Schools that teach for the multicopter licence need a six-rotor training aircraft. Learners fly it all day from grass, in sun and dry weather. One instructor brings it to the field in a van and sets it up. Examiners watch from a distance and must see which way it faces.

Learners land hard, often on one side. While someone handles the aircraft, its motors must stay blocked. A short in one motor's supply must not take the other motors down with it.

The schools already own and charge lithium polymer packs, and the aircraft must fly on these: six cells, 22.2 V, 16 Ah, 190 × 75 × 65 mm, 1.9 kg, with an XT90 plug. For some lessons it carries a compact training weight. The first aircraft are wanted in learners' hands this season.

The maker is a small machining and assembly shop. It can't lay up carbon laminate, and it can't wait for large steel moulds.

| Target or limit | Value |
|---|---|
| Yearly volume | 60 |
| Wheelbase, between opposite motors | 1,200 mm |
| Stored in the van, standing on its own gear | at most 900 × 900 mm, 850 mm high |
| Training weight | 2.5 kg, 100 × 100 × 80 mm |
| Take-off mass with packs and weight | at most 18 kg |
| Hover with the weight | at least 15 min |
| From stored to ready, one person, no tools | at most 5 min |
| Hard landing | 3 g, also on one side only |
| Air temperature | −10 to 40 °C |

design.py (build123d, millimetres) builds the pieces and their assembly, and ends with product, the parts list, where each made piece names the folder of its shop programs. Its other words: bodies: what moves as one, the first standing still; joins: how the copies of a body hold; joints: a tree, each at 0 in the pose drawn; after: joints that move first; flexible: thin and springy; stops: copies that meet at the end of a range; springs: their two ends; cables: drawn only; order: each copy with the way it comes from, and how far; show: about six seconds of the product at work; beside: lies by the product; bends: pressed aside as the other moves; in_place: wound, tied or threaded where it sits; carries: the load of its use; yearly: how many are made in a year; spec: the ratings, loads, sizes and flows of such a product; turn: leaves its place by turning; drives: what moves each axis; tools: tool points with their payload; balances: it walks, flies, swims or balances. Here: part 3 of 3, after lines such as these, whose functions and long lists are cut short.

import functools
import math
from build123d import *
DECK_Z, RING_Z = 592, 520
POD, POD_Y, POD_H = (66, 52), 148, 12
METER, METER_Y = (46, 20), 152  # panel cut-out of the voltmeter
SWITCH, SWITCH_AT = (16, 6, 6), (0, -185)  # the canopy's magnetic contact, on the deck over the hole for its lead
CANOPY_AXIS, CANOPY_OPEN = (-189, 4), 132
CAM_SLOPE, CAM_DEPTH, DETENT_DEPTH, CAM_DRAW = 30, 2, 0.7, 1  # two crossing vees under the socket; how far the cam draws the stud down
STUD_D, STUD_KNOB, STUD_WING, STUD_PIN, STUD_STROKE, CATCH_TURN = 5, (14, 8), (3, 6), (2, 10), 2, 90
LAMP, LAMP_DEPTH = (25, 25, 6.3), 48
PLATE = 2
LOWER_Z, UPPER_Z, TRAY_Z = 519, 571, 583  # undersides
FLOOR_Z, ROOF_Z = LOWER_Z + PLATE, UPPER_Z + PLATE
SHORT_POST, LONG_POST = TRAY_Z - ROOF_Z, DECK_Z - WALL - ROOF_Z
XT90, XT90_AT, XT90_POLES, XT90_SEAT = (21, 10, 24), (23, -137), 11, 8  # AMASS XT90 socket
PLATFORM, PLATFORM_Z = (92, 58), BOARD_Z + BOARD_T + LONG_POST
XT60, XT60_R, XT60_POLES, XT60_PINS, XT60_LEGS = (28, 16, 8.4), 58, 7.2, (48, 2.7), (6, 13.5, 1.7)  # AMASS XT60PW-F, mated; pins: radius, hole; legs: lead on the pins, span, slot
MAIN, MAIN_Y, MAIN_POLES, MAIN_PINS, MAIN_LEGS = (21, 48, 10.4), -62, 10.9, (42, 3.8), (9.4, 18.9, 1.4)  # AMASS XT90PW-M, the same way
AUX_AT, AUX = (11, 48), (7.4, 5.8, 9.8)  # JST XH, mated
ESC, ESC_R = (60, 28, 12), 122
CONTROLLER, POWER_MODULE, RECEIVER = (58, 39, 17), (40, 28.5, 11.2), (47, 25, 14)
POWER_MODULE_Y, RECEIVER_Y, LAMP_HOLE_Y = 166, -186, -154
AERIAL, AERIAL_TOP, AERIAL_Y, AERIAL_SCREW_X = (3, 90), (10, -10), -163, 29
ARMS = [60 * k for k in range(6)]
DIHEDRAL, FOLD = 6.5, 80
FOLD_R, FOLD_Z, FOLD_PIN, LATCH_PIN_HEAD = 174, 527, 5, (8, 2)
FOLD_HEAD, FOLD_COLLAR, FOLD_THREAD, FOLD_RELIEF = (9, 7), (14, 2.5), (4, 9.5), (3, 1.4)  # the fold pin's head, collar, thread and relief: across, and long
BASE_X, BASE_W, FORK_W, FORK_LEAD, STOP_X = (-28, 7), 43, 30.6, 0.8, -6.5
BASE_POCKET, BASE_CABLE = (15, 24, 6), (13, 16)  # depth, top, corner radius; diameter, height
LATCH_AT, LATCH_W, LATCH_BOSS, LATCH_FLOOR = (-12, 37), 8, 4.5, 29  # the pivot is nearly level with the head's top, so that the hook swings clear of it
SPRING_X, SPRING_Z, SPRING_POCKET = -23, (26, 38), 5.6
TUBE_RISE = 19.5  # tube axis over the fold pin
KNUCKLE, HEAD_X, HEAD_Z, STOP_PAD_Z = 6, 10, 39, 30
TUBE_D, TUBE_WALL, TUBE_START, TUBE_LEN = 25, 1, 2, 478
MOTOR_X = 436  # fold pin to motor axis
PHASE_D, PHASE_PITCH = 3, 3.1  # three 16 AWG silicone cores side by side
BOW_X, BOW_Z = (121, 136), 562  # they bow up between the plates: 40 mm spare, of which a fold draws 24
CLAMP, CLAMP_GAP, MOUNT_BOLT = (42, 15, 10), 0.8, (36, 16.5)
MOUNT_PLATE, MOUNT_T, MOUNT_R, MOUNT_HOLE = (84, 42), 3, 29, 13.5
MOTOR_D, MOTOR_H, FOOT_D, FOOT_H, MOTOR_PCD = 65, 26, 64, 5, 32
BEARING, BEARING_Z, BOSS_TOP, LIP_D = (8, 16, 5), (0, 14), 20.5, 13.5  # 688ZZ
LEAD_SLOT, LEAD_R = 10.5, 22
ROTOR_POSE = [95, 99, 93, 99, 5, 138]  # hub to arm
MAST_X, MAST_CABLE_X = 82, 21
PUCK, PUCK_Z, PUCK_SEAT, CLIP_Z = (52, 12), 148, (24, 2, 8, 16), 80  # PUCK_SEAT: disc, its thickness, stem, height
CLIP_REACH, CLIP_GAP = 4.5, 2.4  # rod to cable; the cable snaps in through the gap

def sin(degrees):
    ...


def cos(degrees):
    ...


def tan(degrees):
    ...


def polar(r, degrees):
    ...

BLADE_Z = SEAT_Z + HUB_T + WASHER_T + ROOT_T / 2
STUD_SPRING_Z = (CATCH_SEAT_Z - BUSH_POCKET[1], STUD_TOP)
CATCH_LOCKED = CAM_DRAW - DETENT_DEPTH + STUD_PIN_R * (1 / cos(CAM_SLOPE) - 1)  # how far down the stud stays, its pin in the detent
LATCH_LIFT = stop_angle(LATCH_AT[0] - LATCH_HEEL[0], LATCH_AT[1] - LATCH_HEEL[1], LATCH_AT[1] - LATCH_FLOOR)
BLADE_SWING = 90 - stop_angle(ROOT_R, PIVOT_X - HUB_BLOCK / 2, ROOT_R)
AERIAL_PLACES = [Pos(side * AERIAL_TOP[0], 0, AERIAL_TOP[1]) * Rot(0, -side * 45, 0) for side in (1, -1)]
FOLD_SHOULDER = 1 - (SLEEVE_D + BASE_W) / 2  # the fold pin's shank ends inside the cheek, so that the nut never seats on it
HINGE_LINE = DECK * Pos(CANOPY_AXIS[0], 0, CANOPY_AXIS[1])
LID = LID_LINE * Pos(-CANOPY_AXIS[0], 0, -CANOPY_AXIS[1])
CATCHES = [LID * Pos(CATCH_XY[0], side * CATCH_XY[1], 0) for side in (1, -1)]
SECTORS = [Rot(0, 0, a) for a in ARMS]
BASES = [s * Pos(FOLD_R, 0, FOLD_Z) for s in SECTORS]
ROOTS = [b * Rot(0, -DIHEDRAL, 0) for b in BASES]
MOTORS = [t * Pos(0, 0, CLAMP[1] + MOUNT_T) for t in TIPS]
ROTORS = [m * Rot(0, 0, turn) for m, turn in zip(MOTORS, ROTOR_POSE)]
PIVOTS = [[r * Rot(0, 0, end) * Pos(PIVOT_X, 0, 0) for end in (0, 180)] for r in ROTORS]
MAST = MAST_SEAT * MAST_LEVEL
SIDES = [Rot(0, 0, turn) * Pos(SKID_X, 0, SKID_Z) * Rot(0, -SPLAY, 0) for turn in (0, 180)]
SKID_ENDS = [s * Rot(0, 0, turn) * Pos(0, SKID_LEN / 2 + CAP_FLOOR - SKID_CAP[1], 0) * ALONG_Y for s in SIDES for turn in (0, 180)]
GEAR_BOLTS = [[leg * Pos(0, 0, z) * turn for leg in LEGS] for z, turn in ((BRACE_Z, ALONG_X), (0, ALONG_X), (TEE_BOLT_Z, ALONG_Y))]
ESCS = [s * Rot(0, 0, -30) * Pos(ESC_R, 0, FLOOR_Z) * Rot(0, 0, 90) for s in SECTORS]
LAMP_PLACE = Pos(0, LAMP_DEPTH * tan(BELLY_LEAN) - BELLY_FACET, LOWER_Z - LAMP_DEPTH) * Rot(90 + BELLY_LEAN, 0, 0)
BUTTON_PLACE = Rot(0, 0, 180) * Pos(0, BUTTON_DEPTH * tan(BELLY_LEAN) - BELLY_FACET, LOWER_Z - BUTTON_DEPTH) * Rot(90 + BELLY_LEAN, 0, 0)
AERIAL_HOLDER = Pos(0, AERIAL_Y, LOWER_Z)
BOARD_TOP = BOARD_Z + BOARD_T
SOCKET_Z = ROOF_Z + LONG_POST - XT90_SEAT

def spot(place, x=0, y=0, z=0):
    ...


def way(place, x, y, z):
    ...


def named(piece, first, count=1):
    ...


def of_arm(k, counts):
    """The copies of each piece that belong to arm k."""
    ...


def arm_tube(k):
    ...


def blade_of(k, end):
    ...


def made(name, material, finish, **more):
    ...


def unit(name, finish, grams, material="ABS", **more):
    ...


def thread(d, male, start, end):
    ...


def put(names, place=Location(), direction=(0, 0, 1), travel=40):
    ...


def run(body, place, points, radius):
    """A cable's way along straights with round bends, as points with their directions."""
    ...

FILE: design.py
def cable(d, colour, points, place=Location(), body="frame"):
    return {"d": d, "finish": f"{colour} rubber", "through": run(body, place, points, 3.1 * d)}


ALU, ALU_HARD, STEEL, NYLON = "aluminium 6061-T6", "aluminium 7075-T6", "stainless steel 304", "PA12"
YELLOW, BLACK, GOLD, GREY, CARBON = "#fba607 plastic", "#1b1b1d anodised aluminium", "#d9bd94 anodised aluminium", "#8d8a88 anodised aluminium", "#232326 anodised aluminium"
DOWN, OUT, IN, LEFT, RIGHT = (0, 0, -1), (1, 0, 0), (-1, 0, 0), (0, 1, 0), (0, -1, 0)
SIX = range(len(ARMS))
HAND = [1 if k % 2 else -1 for k in SIX]  # neighbours turn opposite ways
MOTOR_UNIT = "frameless brushless outrunner motor 65 mm, 24 slots, 28 magnets, 120 rpm/V, 44.4 V 900 W"
HINGE_UNIT = "stainless stop hinge 40, opening 135 degrees"
STRAP_UNIT = "hook-and-loop battery strap 30 x 800 with buckle"
SWITCH_UNIT = "magnetic reed contact, normally open, with its bar magnet"
PACK_UNIT = "lithium polymer flight pack 6S 22.2 V 16 Ah 25C with XT90-S anti-spark plug, JST XH balance lead and handle"
PACK_PIECES = {"Pack": 1, "Pack plus lead": 1, "Pack minus lead": 1, "Pack plug": 1, "Pack handle": 1, "Balance lead": 1}
BLADE_UNIT = "folding blade for a 22 x 7 inch propeller, carbon-filled nylon, sold in weight-matched pairs"
MAST_PIECES = ["Grommet-2", "Mast clamp-1", "Mast pinch screw-1", "Mast nut-1", "Mast foot-1", *named("Mast screw", 0, 4), "Mast rod-1", "Cable clip-1", "Puck seat-1", "Satellite puck-1"]


def motor_lead(k, core):
    """One of a motor's three phases, core = -1, 0 or 1 from right to left. It is held in the arm, and slides through the hinge base's bush."""
    y, z, radius = core * PHASE_PITCH, FOLD_Z + BASE_CABLE[1] - 1.5, 3.1 * PHASE_D
    start, ahead = (Vector(spot(ESCS[0], ESC[0] / 2 + out, y, ESC[2] / 2)) for out in (0, 11))
    inside = [start, ahead, (BOW_X[0] - y, ahead.Y, BOW_Z), (BOW_X[1] - y, y, BOW_Z), (BOW_X[1] - y, y, z), (FOLD_R + STOP_X - 10, y, z)]
    low, high, loop = TUBE_RISE - 3, TUBE_RISE + CLAMP[1] + MOUNT_T + FOOT_H / 2, TUBE_START + TUBE_LEN + 14
    outside = [(HEAD_X, y, low), (loop, y, low), (loop, y, high), (MOTOR_X + LEAD_R + 3, y, high)]
    return {"d": PHASE_D, "finish": "black rubber", "through": run("frame", SECTORS[k], inside, radius) + run(f"arm {k + 1}", ROOTS[k], outside, radius)}


def supply_lead(k, side, colour):
    start, y, z = Vector(spot(ESCS[1], -ESC[0] / 2, -4 * side, ESC[2] / 2)), -side * XT60_POLES / 2, BOARD_TOP + XT60[2] / 2
    mouth = XT60_R + XT60[0] / 2
    return cable(3.3, colour, [start, (start.X + (start.Y - y) * tan(30), y, start.Z), (mouth + 34, y, start.Z), (mouth + 10, y, z), (mouth, y, z)], SECTORS[k])


def signal_lead(k):
    a, z, low = ARMS[k] - 30, PLATFORM_Z + PLATE + 9, FLOOR_Z + ESC[2] / 2
    port = (0, sin(a) * CONTROLLER[1] / 2) if abs(cos(a)) < 0.1 else (math.copysign(CONTROLLER[0] / 2, cos(a)), CONTROLLER[0] / 2 * tan(a) * math.copysign(1, cos(a)))
    return cable(2, "white", [(*port, z), (*polar(90, a), z), (*polar(100, a), low), (*polar(ESC_R - ESC[1] / 2, a), low)])


def main_lead(side, colour):
    x, pole, tail, z = side * (XT90_AT[0] + XT90_POLES / 2), side * MAIN_POLES / 2, MAIN_Y - MAIN[1] / 2, BOARD_TOP + MAIN[2] / 2
    return cable(5.6, colour, [(x, XT90_AT[1], SOCKET_Z), (x, XT90_AT[1], z), (pole, tail - 18, z), (pole, tail, z)])


def tap_lead(side, shift, colour, end, z):
    x, y = side * AUX_AT[0] + shift, AUX_AT[1]
    return cable(1.8, colour, [(x, y, BOARD_TOP + AUX[2]), (x, y, 551), (x, end, 551), (x, end, z)])


def tail_lead(side, start, turn_z):
    return cable(3, "black", [start, (*start[:2], turn_z), (side * 38, -150, turn_z), (side * 38, -110, 565), (side * 16, -40, 565), (side * 16, -CONTROLLER[1] / 2, 565)])


def puck_lead():
    x, z = MAST_CABLE_X, FOLD_Z + BASE_CABLE[1] + 3
    down = [spot(MAST, *p) for p in ((-PUCK[0] / 3, 0, PUCK_Z), (-PUCK[0] / 3, 0, PUCK_Z - 16), (0, -CLIP_REACH, CLIP_Z + 28), (0, -CLIP_REACH, CLIP_Z - 8), (x, 0, CLIP_Z - 30), (x, 0, 2))]
    inside = [(FOLD_R + STOP_X - 10, 0, z), (150, 0, z), (124, 38, z), (92, 38, 552), (68, 0, 562), (CONTROLLER[0] / 2, 0, 562)]  # a bow, which the fold draws out
    return {"d": 3, "finish": "black rubber", "through": run("arm 1", Location(), down + [spot(ROOTS[0], HEAD_X, 0, TUBE_RISE + 4)], 9.5) + run("frame", Location(), inside, 9.5)}


def arm_steps(k):
    """One arm with its motor, built aside. The bearings are pressed in by their outer rings, and the finished rotor's shaft slides through them."""
    n, root, motor, base = k + 1, ROOTS[k], MOTORS[k], BASES[k]
    rings = [[f"Bearing outer ring-{2 * k + j}", f"Bearing inner ring-{2 * k + j}"] for j in (1, 2)]
    mast = [put("Mast clamp-1", root, OUT, 420), put("Mast pinch screw-1", root, RIGHT), put("Mast nut-1", root, LEFT), put("Grommet-2", root),
            put("Mast foot-1", MAST), put(named("Mast screw", 0, 4), MAST), put("Mast rod-1", MAST), put("Cable clip-1", MAST, travel=80), put("Puck seat-1", MAST), put("Satellite puck-1", MAST)]
    return [
        {"group": f"bell {n}", "steps": [{"put": [f"Bell-{n}"]}, put(f"Motor shaft-{n}", motor), put(f"Magnet ring-{n}", motor, DOWN), put(f"Wave washer-{n}", motor, DOWN)]},
        {"group": f"motor {n}", "steps": [
            {"put": [f"Motor base-{n}"]}, put(rings[1], motor, DOWN), put(f"Bearing spacer-{n}", motor, DOWN), put(rings[0], motor, DOWN), put(f"Stator-{n}", motor),
            put(f"@bell {n}", motor), put(f"Shaft clip-{n}", ROTORS[k], IN), put(f"Motor plate-{n}", motor, DOWN), put(of_arm(k, {"Motor screw": 4}), motor, DOWN)]},
        {"group": f"arm {n}", "steps": [
            {"put": [f"Arm socket-{n}"]}, put(f"Socket bush-{n}", root, OUT, 85), put(arm_tube(k), root, OUT, 80), put(f"Key screw-{n}", root, DOWN), put(of_arm(k, {"Pinch screw": 2}), root, RIGHT),
            *(mast if k == 0 else []), put(f"Tube plug-{n}", root, OUT), put(named("Clamp half", 4 * k, 2), root), put(f"Mount pin-{n}", root), put(f"@motor {n}", root),
            put(of_arm(k, {"Mount bolt": 4}), root, travel=50), put(named("Clamp half", 4 * k + 2, 2), root, DOWN), put(f"Keeper plate-{n}", root, DOWN), put(of_arm(k, {"Mount nut": 4}), root, DOWN),
            put(f"Brake washer-{2 * k + 1}", root, LEFT), put(f"Brake washer-{2 * k + 2}", root, RIGHT)]},
        put(f"@arm {n}", base, OUT), put(f"Fold pin-{n}", base, LEFT, 55), *[put(name, base, RIGHT, 15) for name in of_arm(k, {"Disc spring": 2})], put(f"Fold nut-{n}", base, RIGHT, 15),
        put(f"Latch spring-{n}"), put(f"Latch-{n}"), put(f"Latch pin-{n}", base, LEFT, 47), put(f"Fold clip-{n}", base)]

def propeller_steps(k):
    n, motor, washers = k + 1, MOTORS[k], of_arm(k, {"Blade washer": 4})
    return [put(f"Hub bar-{n}", motor), put(washers[0::2], motor), put([blade_of(k, 0), blade_of(k, 1)], motor), put(washers[1::2], motor),
            put(f"Hub cap-{n}", motor), put(of_arm(k, {"Hub screw": 2, "Blade screw": 2}), motor)]


def bolt_steps(row, first, count):
    place = GEAR_BOLTS[row][first]
    return [put(named("Gear bolt", 4 * row + first, count), place), put(named("Gear nut", 4 * row + first, count), place, DOWN, 15)]


def side_steps(s):
    """One side is built on the bench, where its cross bolts clock the legs; it then goes up through the belly, and two screws clamp it."""
    n, side, ends = s + 1, SIDES[s], (2 * s, 2 * s + 1)
    return [
        {"group": f"brace {n}", "steps": [{"put": [f"Brace-{n}"]}, put(f"Brace tee-{2 * s + 1}", side, RIGHT), put(f"Brace tee-{2 * s + 2}", side, LEFT)]},
        {"group": f"side {n}", "steps": [
            {"put": [f"Skid-{n}"]}, put(f"Skid tee-{2 * s + 1}", side, RIGHT, 250), put(f"Skid tee-{2 * s + 2}", side, LEFT, 250), *bolt_steps(1, 2 * s, 2),
            *[put(f"{piece}-{e + 1}", SKID_ENDS[e], travel=150) for e in ends for piece in ("Skid sleeve", "Skid cap", "Bumper")],
            put(named("Leg", 2 * s, 2), side), *bolt_steps(2, 2 * s, 2), put(f"@brace {n}", side, travel=300), *bolt_steps(0, 2 * s, 2)]},
        put(f"@side {n}", side, DOWN, 100), put(f"Leg screw-{1 + s}", direction=LEFT, travel=85), put(f"Leg screw-{4 - s}", direction=RIGHT, travel=85)]


def catch_steps(j):
    """A catch is built aside, and bonded into the hung canopy."""
    n = j + 1
    return [{"group": f"catch {n}", "steps": [
        {"put": [f"Catch stud-{n}"]}, put(f"Catch spring-{n}", LID, DOWN, 65), put(f"Catch bush-{n}", LID, DOWN, 65), put(of_arm(j, {"Catch pin": 2}), LID, LEFT, 15)]},
        put(f"@catch {n}", LID, travel=65), put(f"Rest post-{n}", LID, travel=45)]


def hinge(name, on, place, at, axis, **more):
    return {"name": name, "type": "hinge", "on": on, "moves": name.replace("fold", "arm"), "at": spot(place, *at), "axis": way(place, *axis), **more}


LATCH_PIVOT = (LATCH_AT[0], 0, LATCH_AT[1])
BLADE_JOINTS = [(k, end, f"blade {k + 1}{'ab'[end]}") for k in SIX for end in (0, 1)]
SQUARE = [90 - turn for turn in ROTOR_POSE]  # sets each hub across its arm

product = {
    "name": "Training hexacopter, 1,200 mm wheelbase",
    "yearly": 60,
    "pieces": {
        **made("Body ring", "ASA", YELLOW), **made("Canopy", "ASA", YELLOW), **made("Belly", "ASA", YELLOW),
        **made("Lower plate", ALU_HARD, CARBON), **made("Upper plate", ALU_HARD, CARBON), **made("Platform", ALU, CARBON), **made("Keeper plate", ALU, CARBON),
        **made("Battery tray", ALU, "#cfc6b4 anodised aluminium"), **made("Tray pad", "rubber EPDM", "#4d4852 rubber"), **made("Frame spacer", ALU, BLACK),
        **made("Socket holder", NYLON, "#c9b8a8 plastic"), **made("Aerial holder", NYLON, "black plastic"), **made("Distribution board", "FR4", "green plastic"),
        **made("Catch socket", ALU, "aluminium"), **made("Catch bush", ALU, "aluminium"), **made("Rest post", ALU, "aluminium"), **made("Catch stud", "stainless steel 303", "stainless steel"),
        **made("Catch spring", STEEL, "stainless steel"),
        **made("Hinge base", ALU, BLACK), **made("Arm socket", ALU, GREY), **made("Latch", ALU_HARD, BLACK),
        **made("Fold pin", "stainless steel 420", "stainless steel", threads=[thread(4, True, FOLD_SHOULDER - FOLD_RELIEF[1], FOLD_SHOULDER - FOLD_THREAD[1])]),
        **made("Latch pin", "stainless steel 420", "stainless steel"), **made("Latch spring", STEEL, "stainless steel"),
        **made("Arm tube", ALU_HARD, CARBON), **made("Mast arm tube", ALU_HARD, CARBON), **made("Tube plug", "PA6", "black plastic"),
        **made("Clamp half", ALU, BLACK), **made("Motor plate", ALU, GOLD),
        **made("Motor base", ALU, GOLD), **made("Bell", ALU, GOLD), **made("Motor shaft", "stainless steel 420", "stainless steel"), **made("Bearing spacer", ALU, "aluminium"),
        **made("Hub bar", ALU_HARD, GOLD), **made("Hub cap", ALU_HARD, GOLD), **made("Blade washer", "acetal (POM)", "white plastic"),
        **made("Mast clamp", NYLON, "black plastic"), **made("Mast foot", ALU, GOLD), **made("Mast rod", ALU_HARD, CARBON), **made("Puck seat", ALU, GOLD),
        **made("Leg bridge", ALU, BLACK), **made("Leg", ALU_HARD, CARBON), **made("Brace", ALU, CARBON), **made("Skid", ALU_HARD, CARBON),
        **made("Brace tee", NYLON, "black plastic"), **made("Skid tee", NYLON, "black plastic"),
        **made("Skid sleeve", "foam", "black foam"), **made("Skid cap", "rubber EPDM", "black rubber"), **made("Bumper", "silicone", "#f0405f rubber"),

        # Each rotor is balanced to G2.5 with its pair of blades, by dabs of epoxy inside the bell, which aren't drawn
        "CW blade": unit(f"clockwise {BLADE_UNIT}", "#77777f plastic", 30, "PA6-GF30"), "CCW blade": unit(f"anticlockwise {BLADE_UNIT}", "#77777f plastic", 30, "PA6-GF30"),
        "Stator": unit(MOTOR_UNIT, "copper", 125, "copper"),
        "Magnet ring": unit(MOTOR_UNIT, "blackened steel", 68, "mild steel S235"),
        "Bearing outer ring": {"bought": "BEARING 688"}, "Bearing inner ring": {"bought": "BEARING 688"},
        "Wave washer": unit("wave washer 8.2 x 10.4 for a 688 bearing, 1.1 free, 20 N at 0.6", "blackened steel", 0.1, "spring steel"),
        "Brake washer": unit("vulcanised fibre washer DIN 7603 A 5 x 9 x 1", "#7a3226 plastic", 0.1, "phenolic laminate"),
        "Disc spring": unit("conical spring washer DIN 6796 M4", "stainless steel", 0.4, "stainless spring steel 301"),
        "Speed controller": unit("sensorless brushless speed controller 12S 44.4 V 40 A, with current telemetry", "#303238 plastic", 42),
        "Flight controller": unit("flight controller with gyros, accelerometers and barometer, 5 V 2 W", "#44474d plastic", 46),
        "Power module": unit("fused power module 12S to 5 V 3 A", "#44474d plastic", 36),
        "Receiver": unit("2.4 GHz S.Bus receiver 5 V", "black plastic", 11),
        "Aerial": unit("2.4 GHz whip aerial 3 x 90", "black plastic", 2),
        "Satellite puck": unit("GNSS receiver and compass 5 V", "white plastic", 37),
        "Status lamp": unit("RGB status lamp 5 V 1 W", "#7f8f62 plastic", 13),
        "Voltmeter": unit("snap-in panel voltmeter 60 V", "#4a3f48 plastic", 14),
        "Safety button": unit("snap-in safety push button 5 V, blocks the motor outputs", "#b4aeb4 plastic", 5),
        "Canopy switch": unit(SWITCH_UNIT, "black plastic", 1), "Switch magnet": unit(SWITCH_UNIT, "stainless steel", 0.7, "mild steel S235"),
        "Pack socket": unit("XT90 socket, 45 A, 90 A peak", "#ffb040 plastic", 8, "PA6"),
        "Main plug": unit("XT90PW-M board socket with its plug, 45 A, 90 A peak", "#f5c518 plastic", 16, "PA6"),
        "Controller plug": unit("XT60PW-F board socket with its plug, 30 A, 60 A peak", "#f5c518 plastic", 8, "PA6"),
        "Tap plug": unit("JST XH 2-pole socket with its plug, 3 A", "white plastic", 1, "PA6"),
        "Fuse": unit("gPV fuse 10 x 38, 30 A, 1,000 V DC, with two clips to solder", "white plastic", 11),
        "Pack": unit(PACK_UNIT, "#1d1d20 plastic", 1900), "Pack plug": unit(PACK_UNIT, "#f5d040 plastic", 8, "PA6"),
        "Pack plus lead": unit(PACK_UNIT, "red rubber", 6, "silicone"), "Pack minus lead": unit(PACK_UNIT, "black rubber", 6, "silicone"),
        "Pack handle": unit(PACK_UNIT, "black fabric", 4, "fabric"), "Balance lead": unit(PACK_UNIT, "white plastic", 4, "PA6"),
        "Battery strap": unit(STRAP_UNIT, "#f2b53c fabric", 18, "fabric"), "Strap buckle": unit(STRAP_UNIT, "stainless steel", 5, STEEL),
        "Edge trim": unit("EPDM edge trim for 2 mm sheet, 8 high", "black rubber", 34, "rubber EPDM"),
        "Right vent trim": unit("EPDM edge trim for 2 mm sheet, 3 high, right loop", "black rubber", 2, "rubber EPDM"),
        "Left vent trim": unit("EPDM edge trim for 2 mm sheet, 3 high, left loop", "black rubber", 2, "rubber EPDM"),
        "Fixed leaf": unit(HINGE_UNIT, "stainless steel", 12, STEEL), "Moving leaf": unit(HINGE_UNIT, "stainless steel", 12, STEEL),
        "Cable bush": unit("nylon cable bush for a 13 mm hole", "black plastic", 0.4, "PA6"), "Socket bush": unit("nylon cable bush for a 20 mm hole", "black plastic", 0.7, "PA6"),
        "Grommet": unit("slit rubber grommet for a 12 x 5 slot", "black rubber", 0.3, "rubber EPDM"),
        "Cable clip": unit("open nylon cable clip for a 4 mm rod", "#8a8080 plastic", 1, "PA6"),
        "Long standoff": unit("hex standoff M3 x 17, male-female", "aluminium", 1.3, ALU, threads=[thread(3, True, 0, -6), thread(3, False, LONG_POST, LONG_POST - 7)]),
        "Short standoff": unit("hex standoff M3 x 10, female", "aluminium", 0.6, ALU, threads=[thread(3, False, SHORT_POST, 0)]),
        "Leg post": unit("hex standoff M4 x 50, male-female", "aluminium", 5.7, ALU, threads=[thread(4, True, 0, -8), thread(4, False, UPPER_Z - FLOOR_Z, UPPER_Z - FLOOR_Z - 10)]),
        "Hinge rivet": {"bought": "RIVET 3x3.3"}, "Catch nut": {"bought": "ISO4035 M14x1"}, "Payload nut": {"bought": "CLINCH M4"},
        "Catch pin": unit("spring pin ISO 8752 2 x 10", "stainless steel", 0.2, "stainless spring steel 301"),
        "Mount pin": unit("spring pin ISO 8752 3 x 6", "stainless steel", 0.2, "stainless spring steel 301"),
        **{name: {"bought": f"DIN6799 {size}", "flexible": True} for name, size in (("Fold clip", 4), ("Shaft clip", 6))},
        **{name: {"bought": size, "finish": "stainless steel"} for name, size in {
            "Belly screw": "ISO7380 M3x12", "Deck screw": "ISO7380 M3x8", "Tray screw": "ISO7380 M3x6", "Stack screw": "ISO7380 M3x6", "Foot screw": "ISO7380 M3x8",
            "Roof screw": "ISO7380 M3x8", "Motor screw": "ISO7380 M3x8", "Hub screw": "ISO7380 M3x20", "Blade screw": "ISO7380 M4x14", "Leg screw": "ISO7380 M4x25",
            "Pinch screw": "ISO4762 M3x12", "Mount bolt": "ISO4762 M3x40", "Key screw": "ISO7380 M4x12", "Bridge screw": "ISO7380 M4x8", "Post screw": "ISO7380 M4x8", "Fold nut": "ISO10511 M4",
            "Holder screw": "TAPPING 2.9x9.5", "Mast pinch screw": "ISO4762 M3x16", "Mast screw": "TAPPING 2.2x6.5"}.items()},
        **{name: {"bought": size, "finish": "black stainless steel"} for name, size in {"Gear bolt": "ISO7380 M3x35", "Gear nut": "ISO10511 M3", "Mount nut": "ISO10511 M3", "Mast nut": "ISO10511 M3"}.items()},
    },
    "bodies": {
        "frame": ["Lower plate-1"],
        "canopy": ["Canopy-1", "Switch magnet-1", "Edge trim-1", "Right vent trim-1", "Left vent trim-1", *named("Hinge rivet", 4, 4), *of_arm(0, {"Moving leaf": 2, "Catch bush": 2, "Catch spring": 2, "Rest post": 2})],
        **{f"catch {j + 1}": of_arm(j, {"Catch stud": 1, "Catch pin": 2}) for j in (0, 1)},
        **{f"latch {k + 1}": [f"Latch-{k + 1}"] for k in SIX},
        **{f"arm {k + 1}": [arm_tube(k), *(MAST_PIECES if k == 0 else []), *of_arm(k, {
            "Arm socket": 1, "Socket bush": 1, "Brake washer": 2, "Pinch screw": 2, "Key screw": 1, "Tube plug": 1, "Clamp half": 4, "Mount pin": 1, "Motor plate": 1, "Keeper plate": 1, "Mount bolt": 4, "Mount nut": 4,
            "Motor base": 1, "Motor screw": 4, "Stator": 1, "Bearing outer ring": 2, "Bearing spacer": 1})] for k in SIX},
        **{f"rotor {k + 1}": of_arm(k, {"Bell": 1, "Magnet ring": 1, "Motor shaft": 1, "Shaft clip": 1, "Wave washer": 1, "Bearing inner ring": 2, "Hub bar": 1, "Hub cap": 1,
                                        "Hub screw": 2, "Blade screw": 2, "Blade washer": 4}) for k in SIX},
        **{name: [blade_of(k, end)] for k, end, name in BLADE_JOINTS},
    },
    # The fold nuts, and every screw in a metal thread without a lock nut, are set with medium thread locker, which isn't listed
    "joins": [
        *[[f"{a}-{k + 1}", f"{b}-{k + 1}", how] for k in SIX for a, b, how in (
            ("Motor shaft", "Bell", "press"), ("Magnet ring", "Bell", "press"), ("Magnet ring", "Bell", "glue"), ("Stator", "Motor base", "glue"),
            ("Shaft clip", "Motor shaft", "snap"), ("Fold clip", "Latch pin", "snap"), ("Cable bush", "Hinge base", "glue"), ("Socket bush", "Arm socket", "glue"))],
        *[[f"Mount pin-{k + 1}", f"Clamp half-{4 * k + 2}", "press"] for k in SIX],
        *[[name, arm_tube(k), "clamp"] for k in SIX for name in of_arm(k, {"Arm socket": 1, "Clamp half": 4})],
        *[[name, f"Motor base-{k + 1}", "press"] for k in SIX for name in of_arm(k, {"Bearing outer ring": 2})],
        *[[name, "Lower plate-1", "press"] for name in named("Payload nut", 0, 4)],
        *[[f"Leg-{leg}", f"Leg bridge-{bridge}", "clamp"] for leg, bridge in ((1, 2), (2, 1), (3, 1), (4, 2))],
        *[[f"Tube plug-{k + 1}", arm_tube(k), "glue"] for k in SIX],
        *[[name, "Distribution board-1", "solder"] for name in of_arm(0, {"Main plug": 1, "Controller plug": 6, "Tap plug": 2, "Fuse": 6})],  # only the socket is soldered; it is drawn as one block with its plug
        *[[name, "Lower plate-1", "glue"] for name in of_arm(0, {"Speed controller": 6, "Power module": 1, "Receiver": 1})],  # double-sided tape, heat-conducting under the speed controllers
        ["Flight controller-1", "Platform-1", "glue"], ["Status lamp-1", "Belly-1", "glue"], ["Satellite puck-1", "Puck seat-1", "glue"],  # foam tape
        *[[name, "Canopy-1", "glue"] for name in of_arm(0, {"Edge trim": 1, "Right vent trim": 1, "Left vent trim": 1, "Catch bush": 2, "Rest post": 2})],
        *[[name, f"Catch stud-{j + 1}", "press"] for j in (0, 1) for name in of_arm(j, {"Catch pin": 2})],
        *[[f"{a}-{n}", b, "glue"] for n in (1, 2) for a, b in (("Tray pad", "Battery tray-1"), ("Pack socket", "Socket holder-1"), ("Aerial", "Aerial holder-1"))],
        ["Voltmeter-1", "Body ring-1", "glue"], ["Safety button-1", "Belly-1", "glue"],  # both snap in, by barbs that aren't drawn
        ["Canopy switch-1", "Body ring-1", "glue"], ["Switch magnet-1", "Canopy-1", "glue"],
        ["Battery strap-1", "Upper plate-1", "glue"],  # it is threaded under the tray and lies on a patch of hook tape
        ["Grommet-1", "Lower plate-1", "snap"], ["Grommet-2", arm_tube(0), "snap"],
        ["Mast clamp-1", arm_tube(0), "clamp"], *[[name, "Mast rod-1", "glue"] for name in ("Mast foot-1", "Puck seat-1", "Cable clip-1")],
        *[join for e in range(4) for join in (
            [f"Brace-{e // 2 + 1}", f"Brace tee-{e + 1}", "glue"], [f"Skid sleeve-{e + 1}", f"Skid-{e // 2 + 1}", "glue"],
            [f"Skid cap-{e + 1}", f"Skid-{e // 2 + 1}", "press"], [f"Bumper-{e + 1}", f"Skid cap-{e + 1}", "press"])],
    ],
    "joints": [
        # The canopy is open at 0 and shut at the end of its range; it must be shut before the left rotor turns.
        hinge("canopy", "frame", HINGE_LINE, (0, 0, 0), LEFT, range=[0, CANOPY_OPEN]),
        *[hinge(f"catch {j + 1}", "canopy", CATCHES[j], (0, 0, STUD_SPRING_Z[0]), DOWN, type="turn-slide", range={"slide": [0, STUD_STROKE], "turn": [0, CATCH_TURN]},
                holds_by=[f"Catch pin-{2 * j + 2}", f"Catch bush-{j + 1}"]) for j in (0, 1)],
        *[hinge(f"latch {k + 1}", "frame", BASES[k], LATCH_PIVOT, RIGHT, range=[0, LATCH_LIFT]) for k in SIX],
        *[hinge(f"fold {k + 1}", "frame", BASES[k], (0, 0, 0), LEFT, range=[0, FOLD], holds_by=[f"Latch-{k + 1}", f"Arm socket-{k + 1}"],
                after={f"latch {k + 1}": LATCH_LIFT, f"rotor {k + 1}": SQUARE[k]}) for k in SIX],
        *[hinge(f"rotor {k + 1}", f"arm {k + 1}", MOTORS[k], (0, 0, BEARING_Z[1]), (0, 0, 1), **({"after": {"canopy": CANOPY_OPEN}} if k == 3 else {})) for k in SIX],
        *[hinge(name, f"rotor {k + 1}", PIVOTS[k][end], (0, 0, BLADE_Z), (0, 0, 1), range=[-BLADE_SWING, BLADE_SWING],
                holds_by=[f"Blade washer-{4 * k + 2 * end + 2}", blade_of(k, end)], **({"after": {"canopy": CANOPY_OPEN}} if k == 3 else {})) for k, end, name in BLADE_JOINTS],
    ],
    "stops": [
        {"joint": "canopy", "at": 0, "between": ["Moving leaf-1", "Fixed leaf-1"]}, {"joint": "canopy", "at": CANOPY_OPEN, "between": ["Rest post-1", "Catch socket-2"]},
        *[{"joint": f"catch {j + 1}.{move}", "at": at, "between": [piece, f"Catch bush-{j + 1}"]} for j in (0, 1) for move, at, piece in (
            ("turn", 0, f"Catch pin-{2 * j + 2}"), ("turn", CATCH_TURN, f"Catch pin-{2 * j + 2}"), ("slide", 0, f"Catch pin-{2 * j + 2}"), ("slide", STUD_STROKE, f"Catch stud-{j + 1}"))],
        *[{"joint": f"{joint} {k + 1}", "at": at, "between": [f"{piece}-{k + 1}", other]} for k in SIX for joint, at, piece, other in (
            ("fold", 0, "Arm socket", f"Hinge base-{k + 1}"), ("fold", FOLD, "Arm socket", f"Hinge base-{k + 1}"),
            ("latch", 0, "Latch", f"Arm socket-{k + 1}"), ("latch", LATCH_LIFT, "Latch", f"Hinge base-{k + 1}"))],
        *[{"joint": name, "at": at, "between": [blade_of(k, end), f"Hub bar-{k + 1}"]} for k, end, name in BLADE_JOINTS for at in (-BLADE_SWING, BLADE_SWING)],
    ],
    "springs": [
        *[{"copy": f"Latch spring-{k + 1}", "from": ["frame", spot(BASES[k], SPRING_X, 0, SPRING_Z[0])], "to": [f"latch {k + 1}", spot(BASES[k], SPRING_X, 0, SPRING_Z[1])]} for k in SIX],
        *[{"copy": f"Catch spring-{j + 1}", "from": ["canopy", spot(CATCHES[j], z=STUD_SPRING_Z[0])], "to": [f"catch {j + 1}", spot(CATCHES[j], z=STUD_SPRING_Z[1])]} for j in (0, 1)],
    ],
    "bends": [["Battery strap-1", "Edge trim-1"]],
    # Direct drive, 0.08 N m per ampere: 11 A rated and 20 A peak. Hover takes 0.6 N m at 3,100 rpm, 0.72 with the payload; 4,600 rpm give 47 N for 1.35 N m.
    # With 0.43 ohm in winding, leads and packs, full throttle is 4,500 rpm and 16 A at 44.4 V, and 5,000 rpm and 20 A on fresh packs.
    "drives": [{"joint": f"rotor {k + 1}", "by": [f"Stator-{k + 1}", f"Magnet ring-{k + 1}"], "rated": 0.9, "peak": 1.6, "speed": 27600, "brake": False} for k in SIX],
    "tools": [{"on": "Lower plate-1", "at": [0, 0, LOWER_Z], "payload_kg": 2.5}],  # amid the four payload nuts
    "balances": True,
    # In use the packs lie strapped on the tray, plugged into the sockets
    "beside": of_arm(0, PACK_PIECES) + of_arm(1, PACK_PIECES),
    # Rails:
    #   44.4 V, 32 A in hover, 90 A peak: two packs in series, through both XT90 sockets and their link, on 10 AWG leads to the main plug of the distribution board.
    #     The resistor in the XT90-S plugs charges the capacitors before the contacts close. The flight controller sums the speed controllers' currents and holds them to 90 A.
    #     There is no main fuse, which would drop the aircraft; leads and board bear the 120 A that six motors can draw.
    #   44.4 V, 20 A peak each, behind a 30 A fuse of its own: the board's six XT60 plugs, on 14 AWG pairs to the speed controllers. A short costs one rotor.
    #   44.4 V, 0.4 A: the board's two taps, to the power module and the voltmeter, each to sit behind a 2 A fuse that isn't placed yet.
    #   5 V, 3 A: the power module, to the flight controller, which feeds receiver, puck, lamp, button and canopy switch through their leads.
    # Each stator hangs on its own speed controller by three 16 AWG cores through hinge and tube, which lose 3 W a metre at rated current; there is no brake and no encoder.
    # Motor leads end in bullet plugs and wear a braided sleeve, and signal leads end in keyed plugs, which aren't drawn
    # Each speed controller takes a signal lead from the flight controller. While it is disarmed, the safety button, until it is pressed, and the open canopy's switch block all six; pulling a pack plug isolates everything.
    # The button only permits arming: the pilot shuts the canopy, presses it, stands clear, and arms, disarms or kills the motors from the transmitter.
    "cables": [
        *[motor_lead(k, core) for k in SIX for core in (-1, 0, 1)], *[supply_lead(k, side, colour) for k in SIX for side, colour in ((-1, "red"), (1, "black"))], *[signal_lead(k) for k in SIX],
        main_lead(-1, "red"), main_lead(1, "black"),
        cable(5.6, "red", [(side * (XT90_AT[0] - XT90_POLES / 2), XT90_AT[1], z) for side, z in ((1, SOCKET_Z), (1, 558), (-1, 558), (-1, SOCKET_Z))]),
        *[tap_lead(side, shift, colour, end, z) for side, end, z in ((1, POWER_MODULE_Y, FLOOR_Z + POWER_MODULE[2]), (-1, METER_Y, DECK_Z + POD_H - 14)) for shift, colour in ((1.25, "red"), (-1.25, "black"))],
        cable(2.5, "black", [(4, POWER_MODULE_Y + 8, FLOOR_Z + POWER_MODULE[2]), (4, POWER_MODULE_Y + 8, 564), (4, CONTROLLER[1] / 2, 564)]),
        tail_lead(-1, (-15, RECEIVER_Y, FLOOR_Z + RECEIVER[2]), 548), tail_lead(1, (*SWITCH_AT, DECK_Z), 560), puck_lead(),
        cable(2.5, "black", [spot(BUTTON_PLACE, z=-10), spot(BUTTON_PLACE, z=-20), (-24, 95, 494), (-24, 95, 556), (-24, CONTROLLER[1] / 2, 556)]),
        cable(2.5, "black", [spot(LAMP_PLACE, 0, LAMP[1] / 2, 3), spot(LAMP_PLACE, 0, LAMP[1] / 2 + 8, 3), (0, LAMP_HOLE_Y, 508), (0, LAMP_HOLE_Y, 545), (0, -50, 555), (0, -CONTROLLER[1] / 2, 555)]),
        *[cable(1.2, "grey", [(side * AERIAL_TOP[0], 0, AERIAL_TOP[1]), (side * 7, 0, AERIAL_TOP[1] + 3), (side * 7, 0, 11), (side * 7, RECEIVER_Y + RECEIVER[1] / 2 - AERIAL_Y, 11)], AERIAL_HOLDER) for side in (1, -1)],
    ],
    "order": [
        {"put": ["Lower plate-1"]}, put(named("Payload nut", 0, 4)), put("Grommet-1"), put(named("Hinge base", 0, 6)), put(named("Foot screw", 0, 24), direction=DOWN),
        *[put(f"Cable bush-{k + 1}", BASES[k], IN, 25) for k in SIX],
        put(named("Short standoff", 6, 4)), put(named("Stack screw", 0, 4), direction=DOWN),
        put(named("Leg bridge", 0, 2), direction=DOWN), put(named("Bridge screw", 0, 12) + named("Leg post", 0, 4)),
        put("Aerial holder-1", direction=DOWN), put(named("Holder screw", 4, 2)),
        *[step for k in SIX for step in arm_steps(k)],
        {"group": "belly", "steps": [{"put": ["Belly-1"]}, put("Status lamp-1", LAMP_PLACE), put("Safety button-1", BUTTON_PLACE)]},
        put(named("Frame spacer", 0, 4), travel=55), put("@belly", direction=DOWN, travel=70), put(named("Belly screw", 0, 4), direction=DOWN),
        *side_steps(0), *side_steps(1), *[put(f"Aerial-{j + 1}", AERIAL_PLACES[j], DOWN) for j in (0, 1)],
        {"group": "board", "steps": [{"put": ["Distribution board-1"]}, put(of_arm(0, {"Main plug": 1, "Controller plug": 6, "Tap plug": 2, "Fuse": 6}))]},
        put("@board", travel=50), put(named("Long standoff", 4, 4)), put("Platform-1"), put(named("Stack screw", 4, 4)),
        put(of_arm(0, {"Flight controller": 1, "Speed controller": 6, "Power module": 1, "Receiver": 1}), travel=55),
        {"group": "roof", "steps": [
            {"put": ["Upper plate-1"]}, put(named("Short standoff", 0, 6)), put(named("Tray screw", 0, 6), direction=DOWN), put("Socket holder-1"),
            put(named("Holder screw", 0, 2), direction=DOWN), put(named("Pack socket", 0, 2))]},
        put("@roof"), put(named("Roof screw", 0, 24) + named("Post screw", 0, 4)), put(named("Long standoff", 0, 4)), put("Battery tray-1"), put(named("Tray screw", 6, 6)), put(named("Tray pad", 0, 2)),
        {"group": "canopy", "steps": [
            {"put": ["Canopy-1"]}, put("Edge trim-1", LID, DOWN), put("Right vent trim-1", LID, LEFT), put("Left vent trim-1", LID, LEFT), put("Switch magnet-1", LID, LEFT, 15),
            *[put([f"Moving leaf-{n}", f"Fixed leaf-{n}"], LID, IN) for n in (1, 2)], put(named("Hinge rivet", 4, 4), LID, IN, 10)]},
        {"group": "shell", "steps": [
            {"put": ["Body ring-1"]}, put(named("Catch socket", 0, 4)), put(named("Catch nut", 0, 4), direction=DOWN), put(["Voltmeter-1", "Canopy switch-1"]),
            put("@canopy", direction=IN), put(named("Hinge rivet", 0, 4), direction=IN, travel=10), *catch_steps(0), *catch_steps(1)]},
        put("@shell", travel=200), put(named("Deck screw", 0, 4) + named("Holder screw", 2, 2)),
        {"put": ["Battery strap-1"], "in_place": "threaded"}, put("Strap buckle-1", direction=IN),
        *[step for k in SIX for step in propeller_steps(k)],
        *[put(of_arm(j, PACK_PIECES), direction=IN, travel=100) for j in (0, 1)],
    ],
    "show": [
        {"move": {"canopy": CANOPY_OPEN}, "seconds": 1},
        *[{"move": {f"catch {n}.{move}": to for n in (1, 2)}, "seconds": 0.2} for move, to in (("slide", CAM_DRAW), ("turn", CATCH_TURN), ("slide", CATCH_LOCKED))],
        {"move": {f"rotor {k + 1}": HAND[k] * 1800 + SQUARE[k] for k in SIX}, "seconds": 3, "steady": True},
        {"move": {**{name: 90 - 180 * end for _, end, name in BLADE_JOINTS}, **{f"latch {k + 1}": LATCH_LIFT for k in SIX}}, "seconds": 0.6},
        {"move": {f"fold {k + 1}": FOLD for k in SIX}, "seconds": 1.2},
    ],
    "spec": {
        "grams": 8500,
        "volts": 44.4, "watts": 1400,  # in hover
        "loads": [{"on": f"Motor plate-{k + 1}", "newtons": 47, "way": way(MOTORS[k], 0, 0, 1), "at": spot(MOTORS[k])} for k in (0, 1)],  # full thrust of one rotor
    },
    "carries": [{"on": ["Battery tray-1"], "newtons": 115}],  # both packs, in a landing at 3 g
}
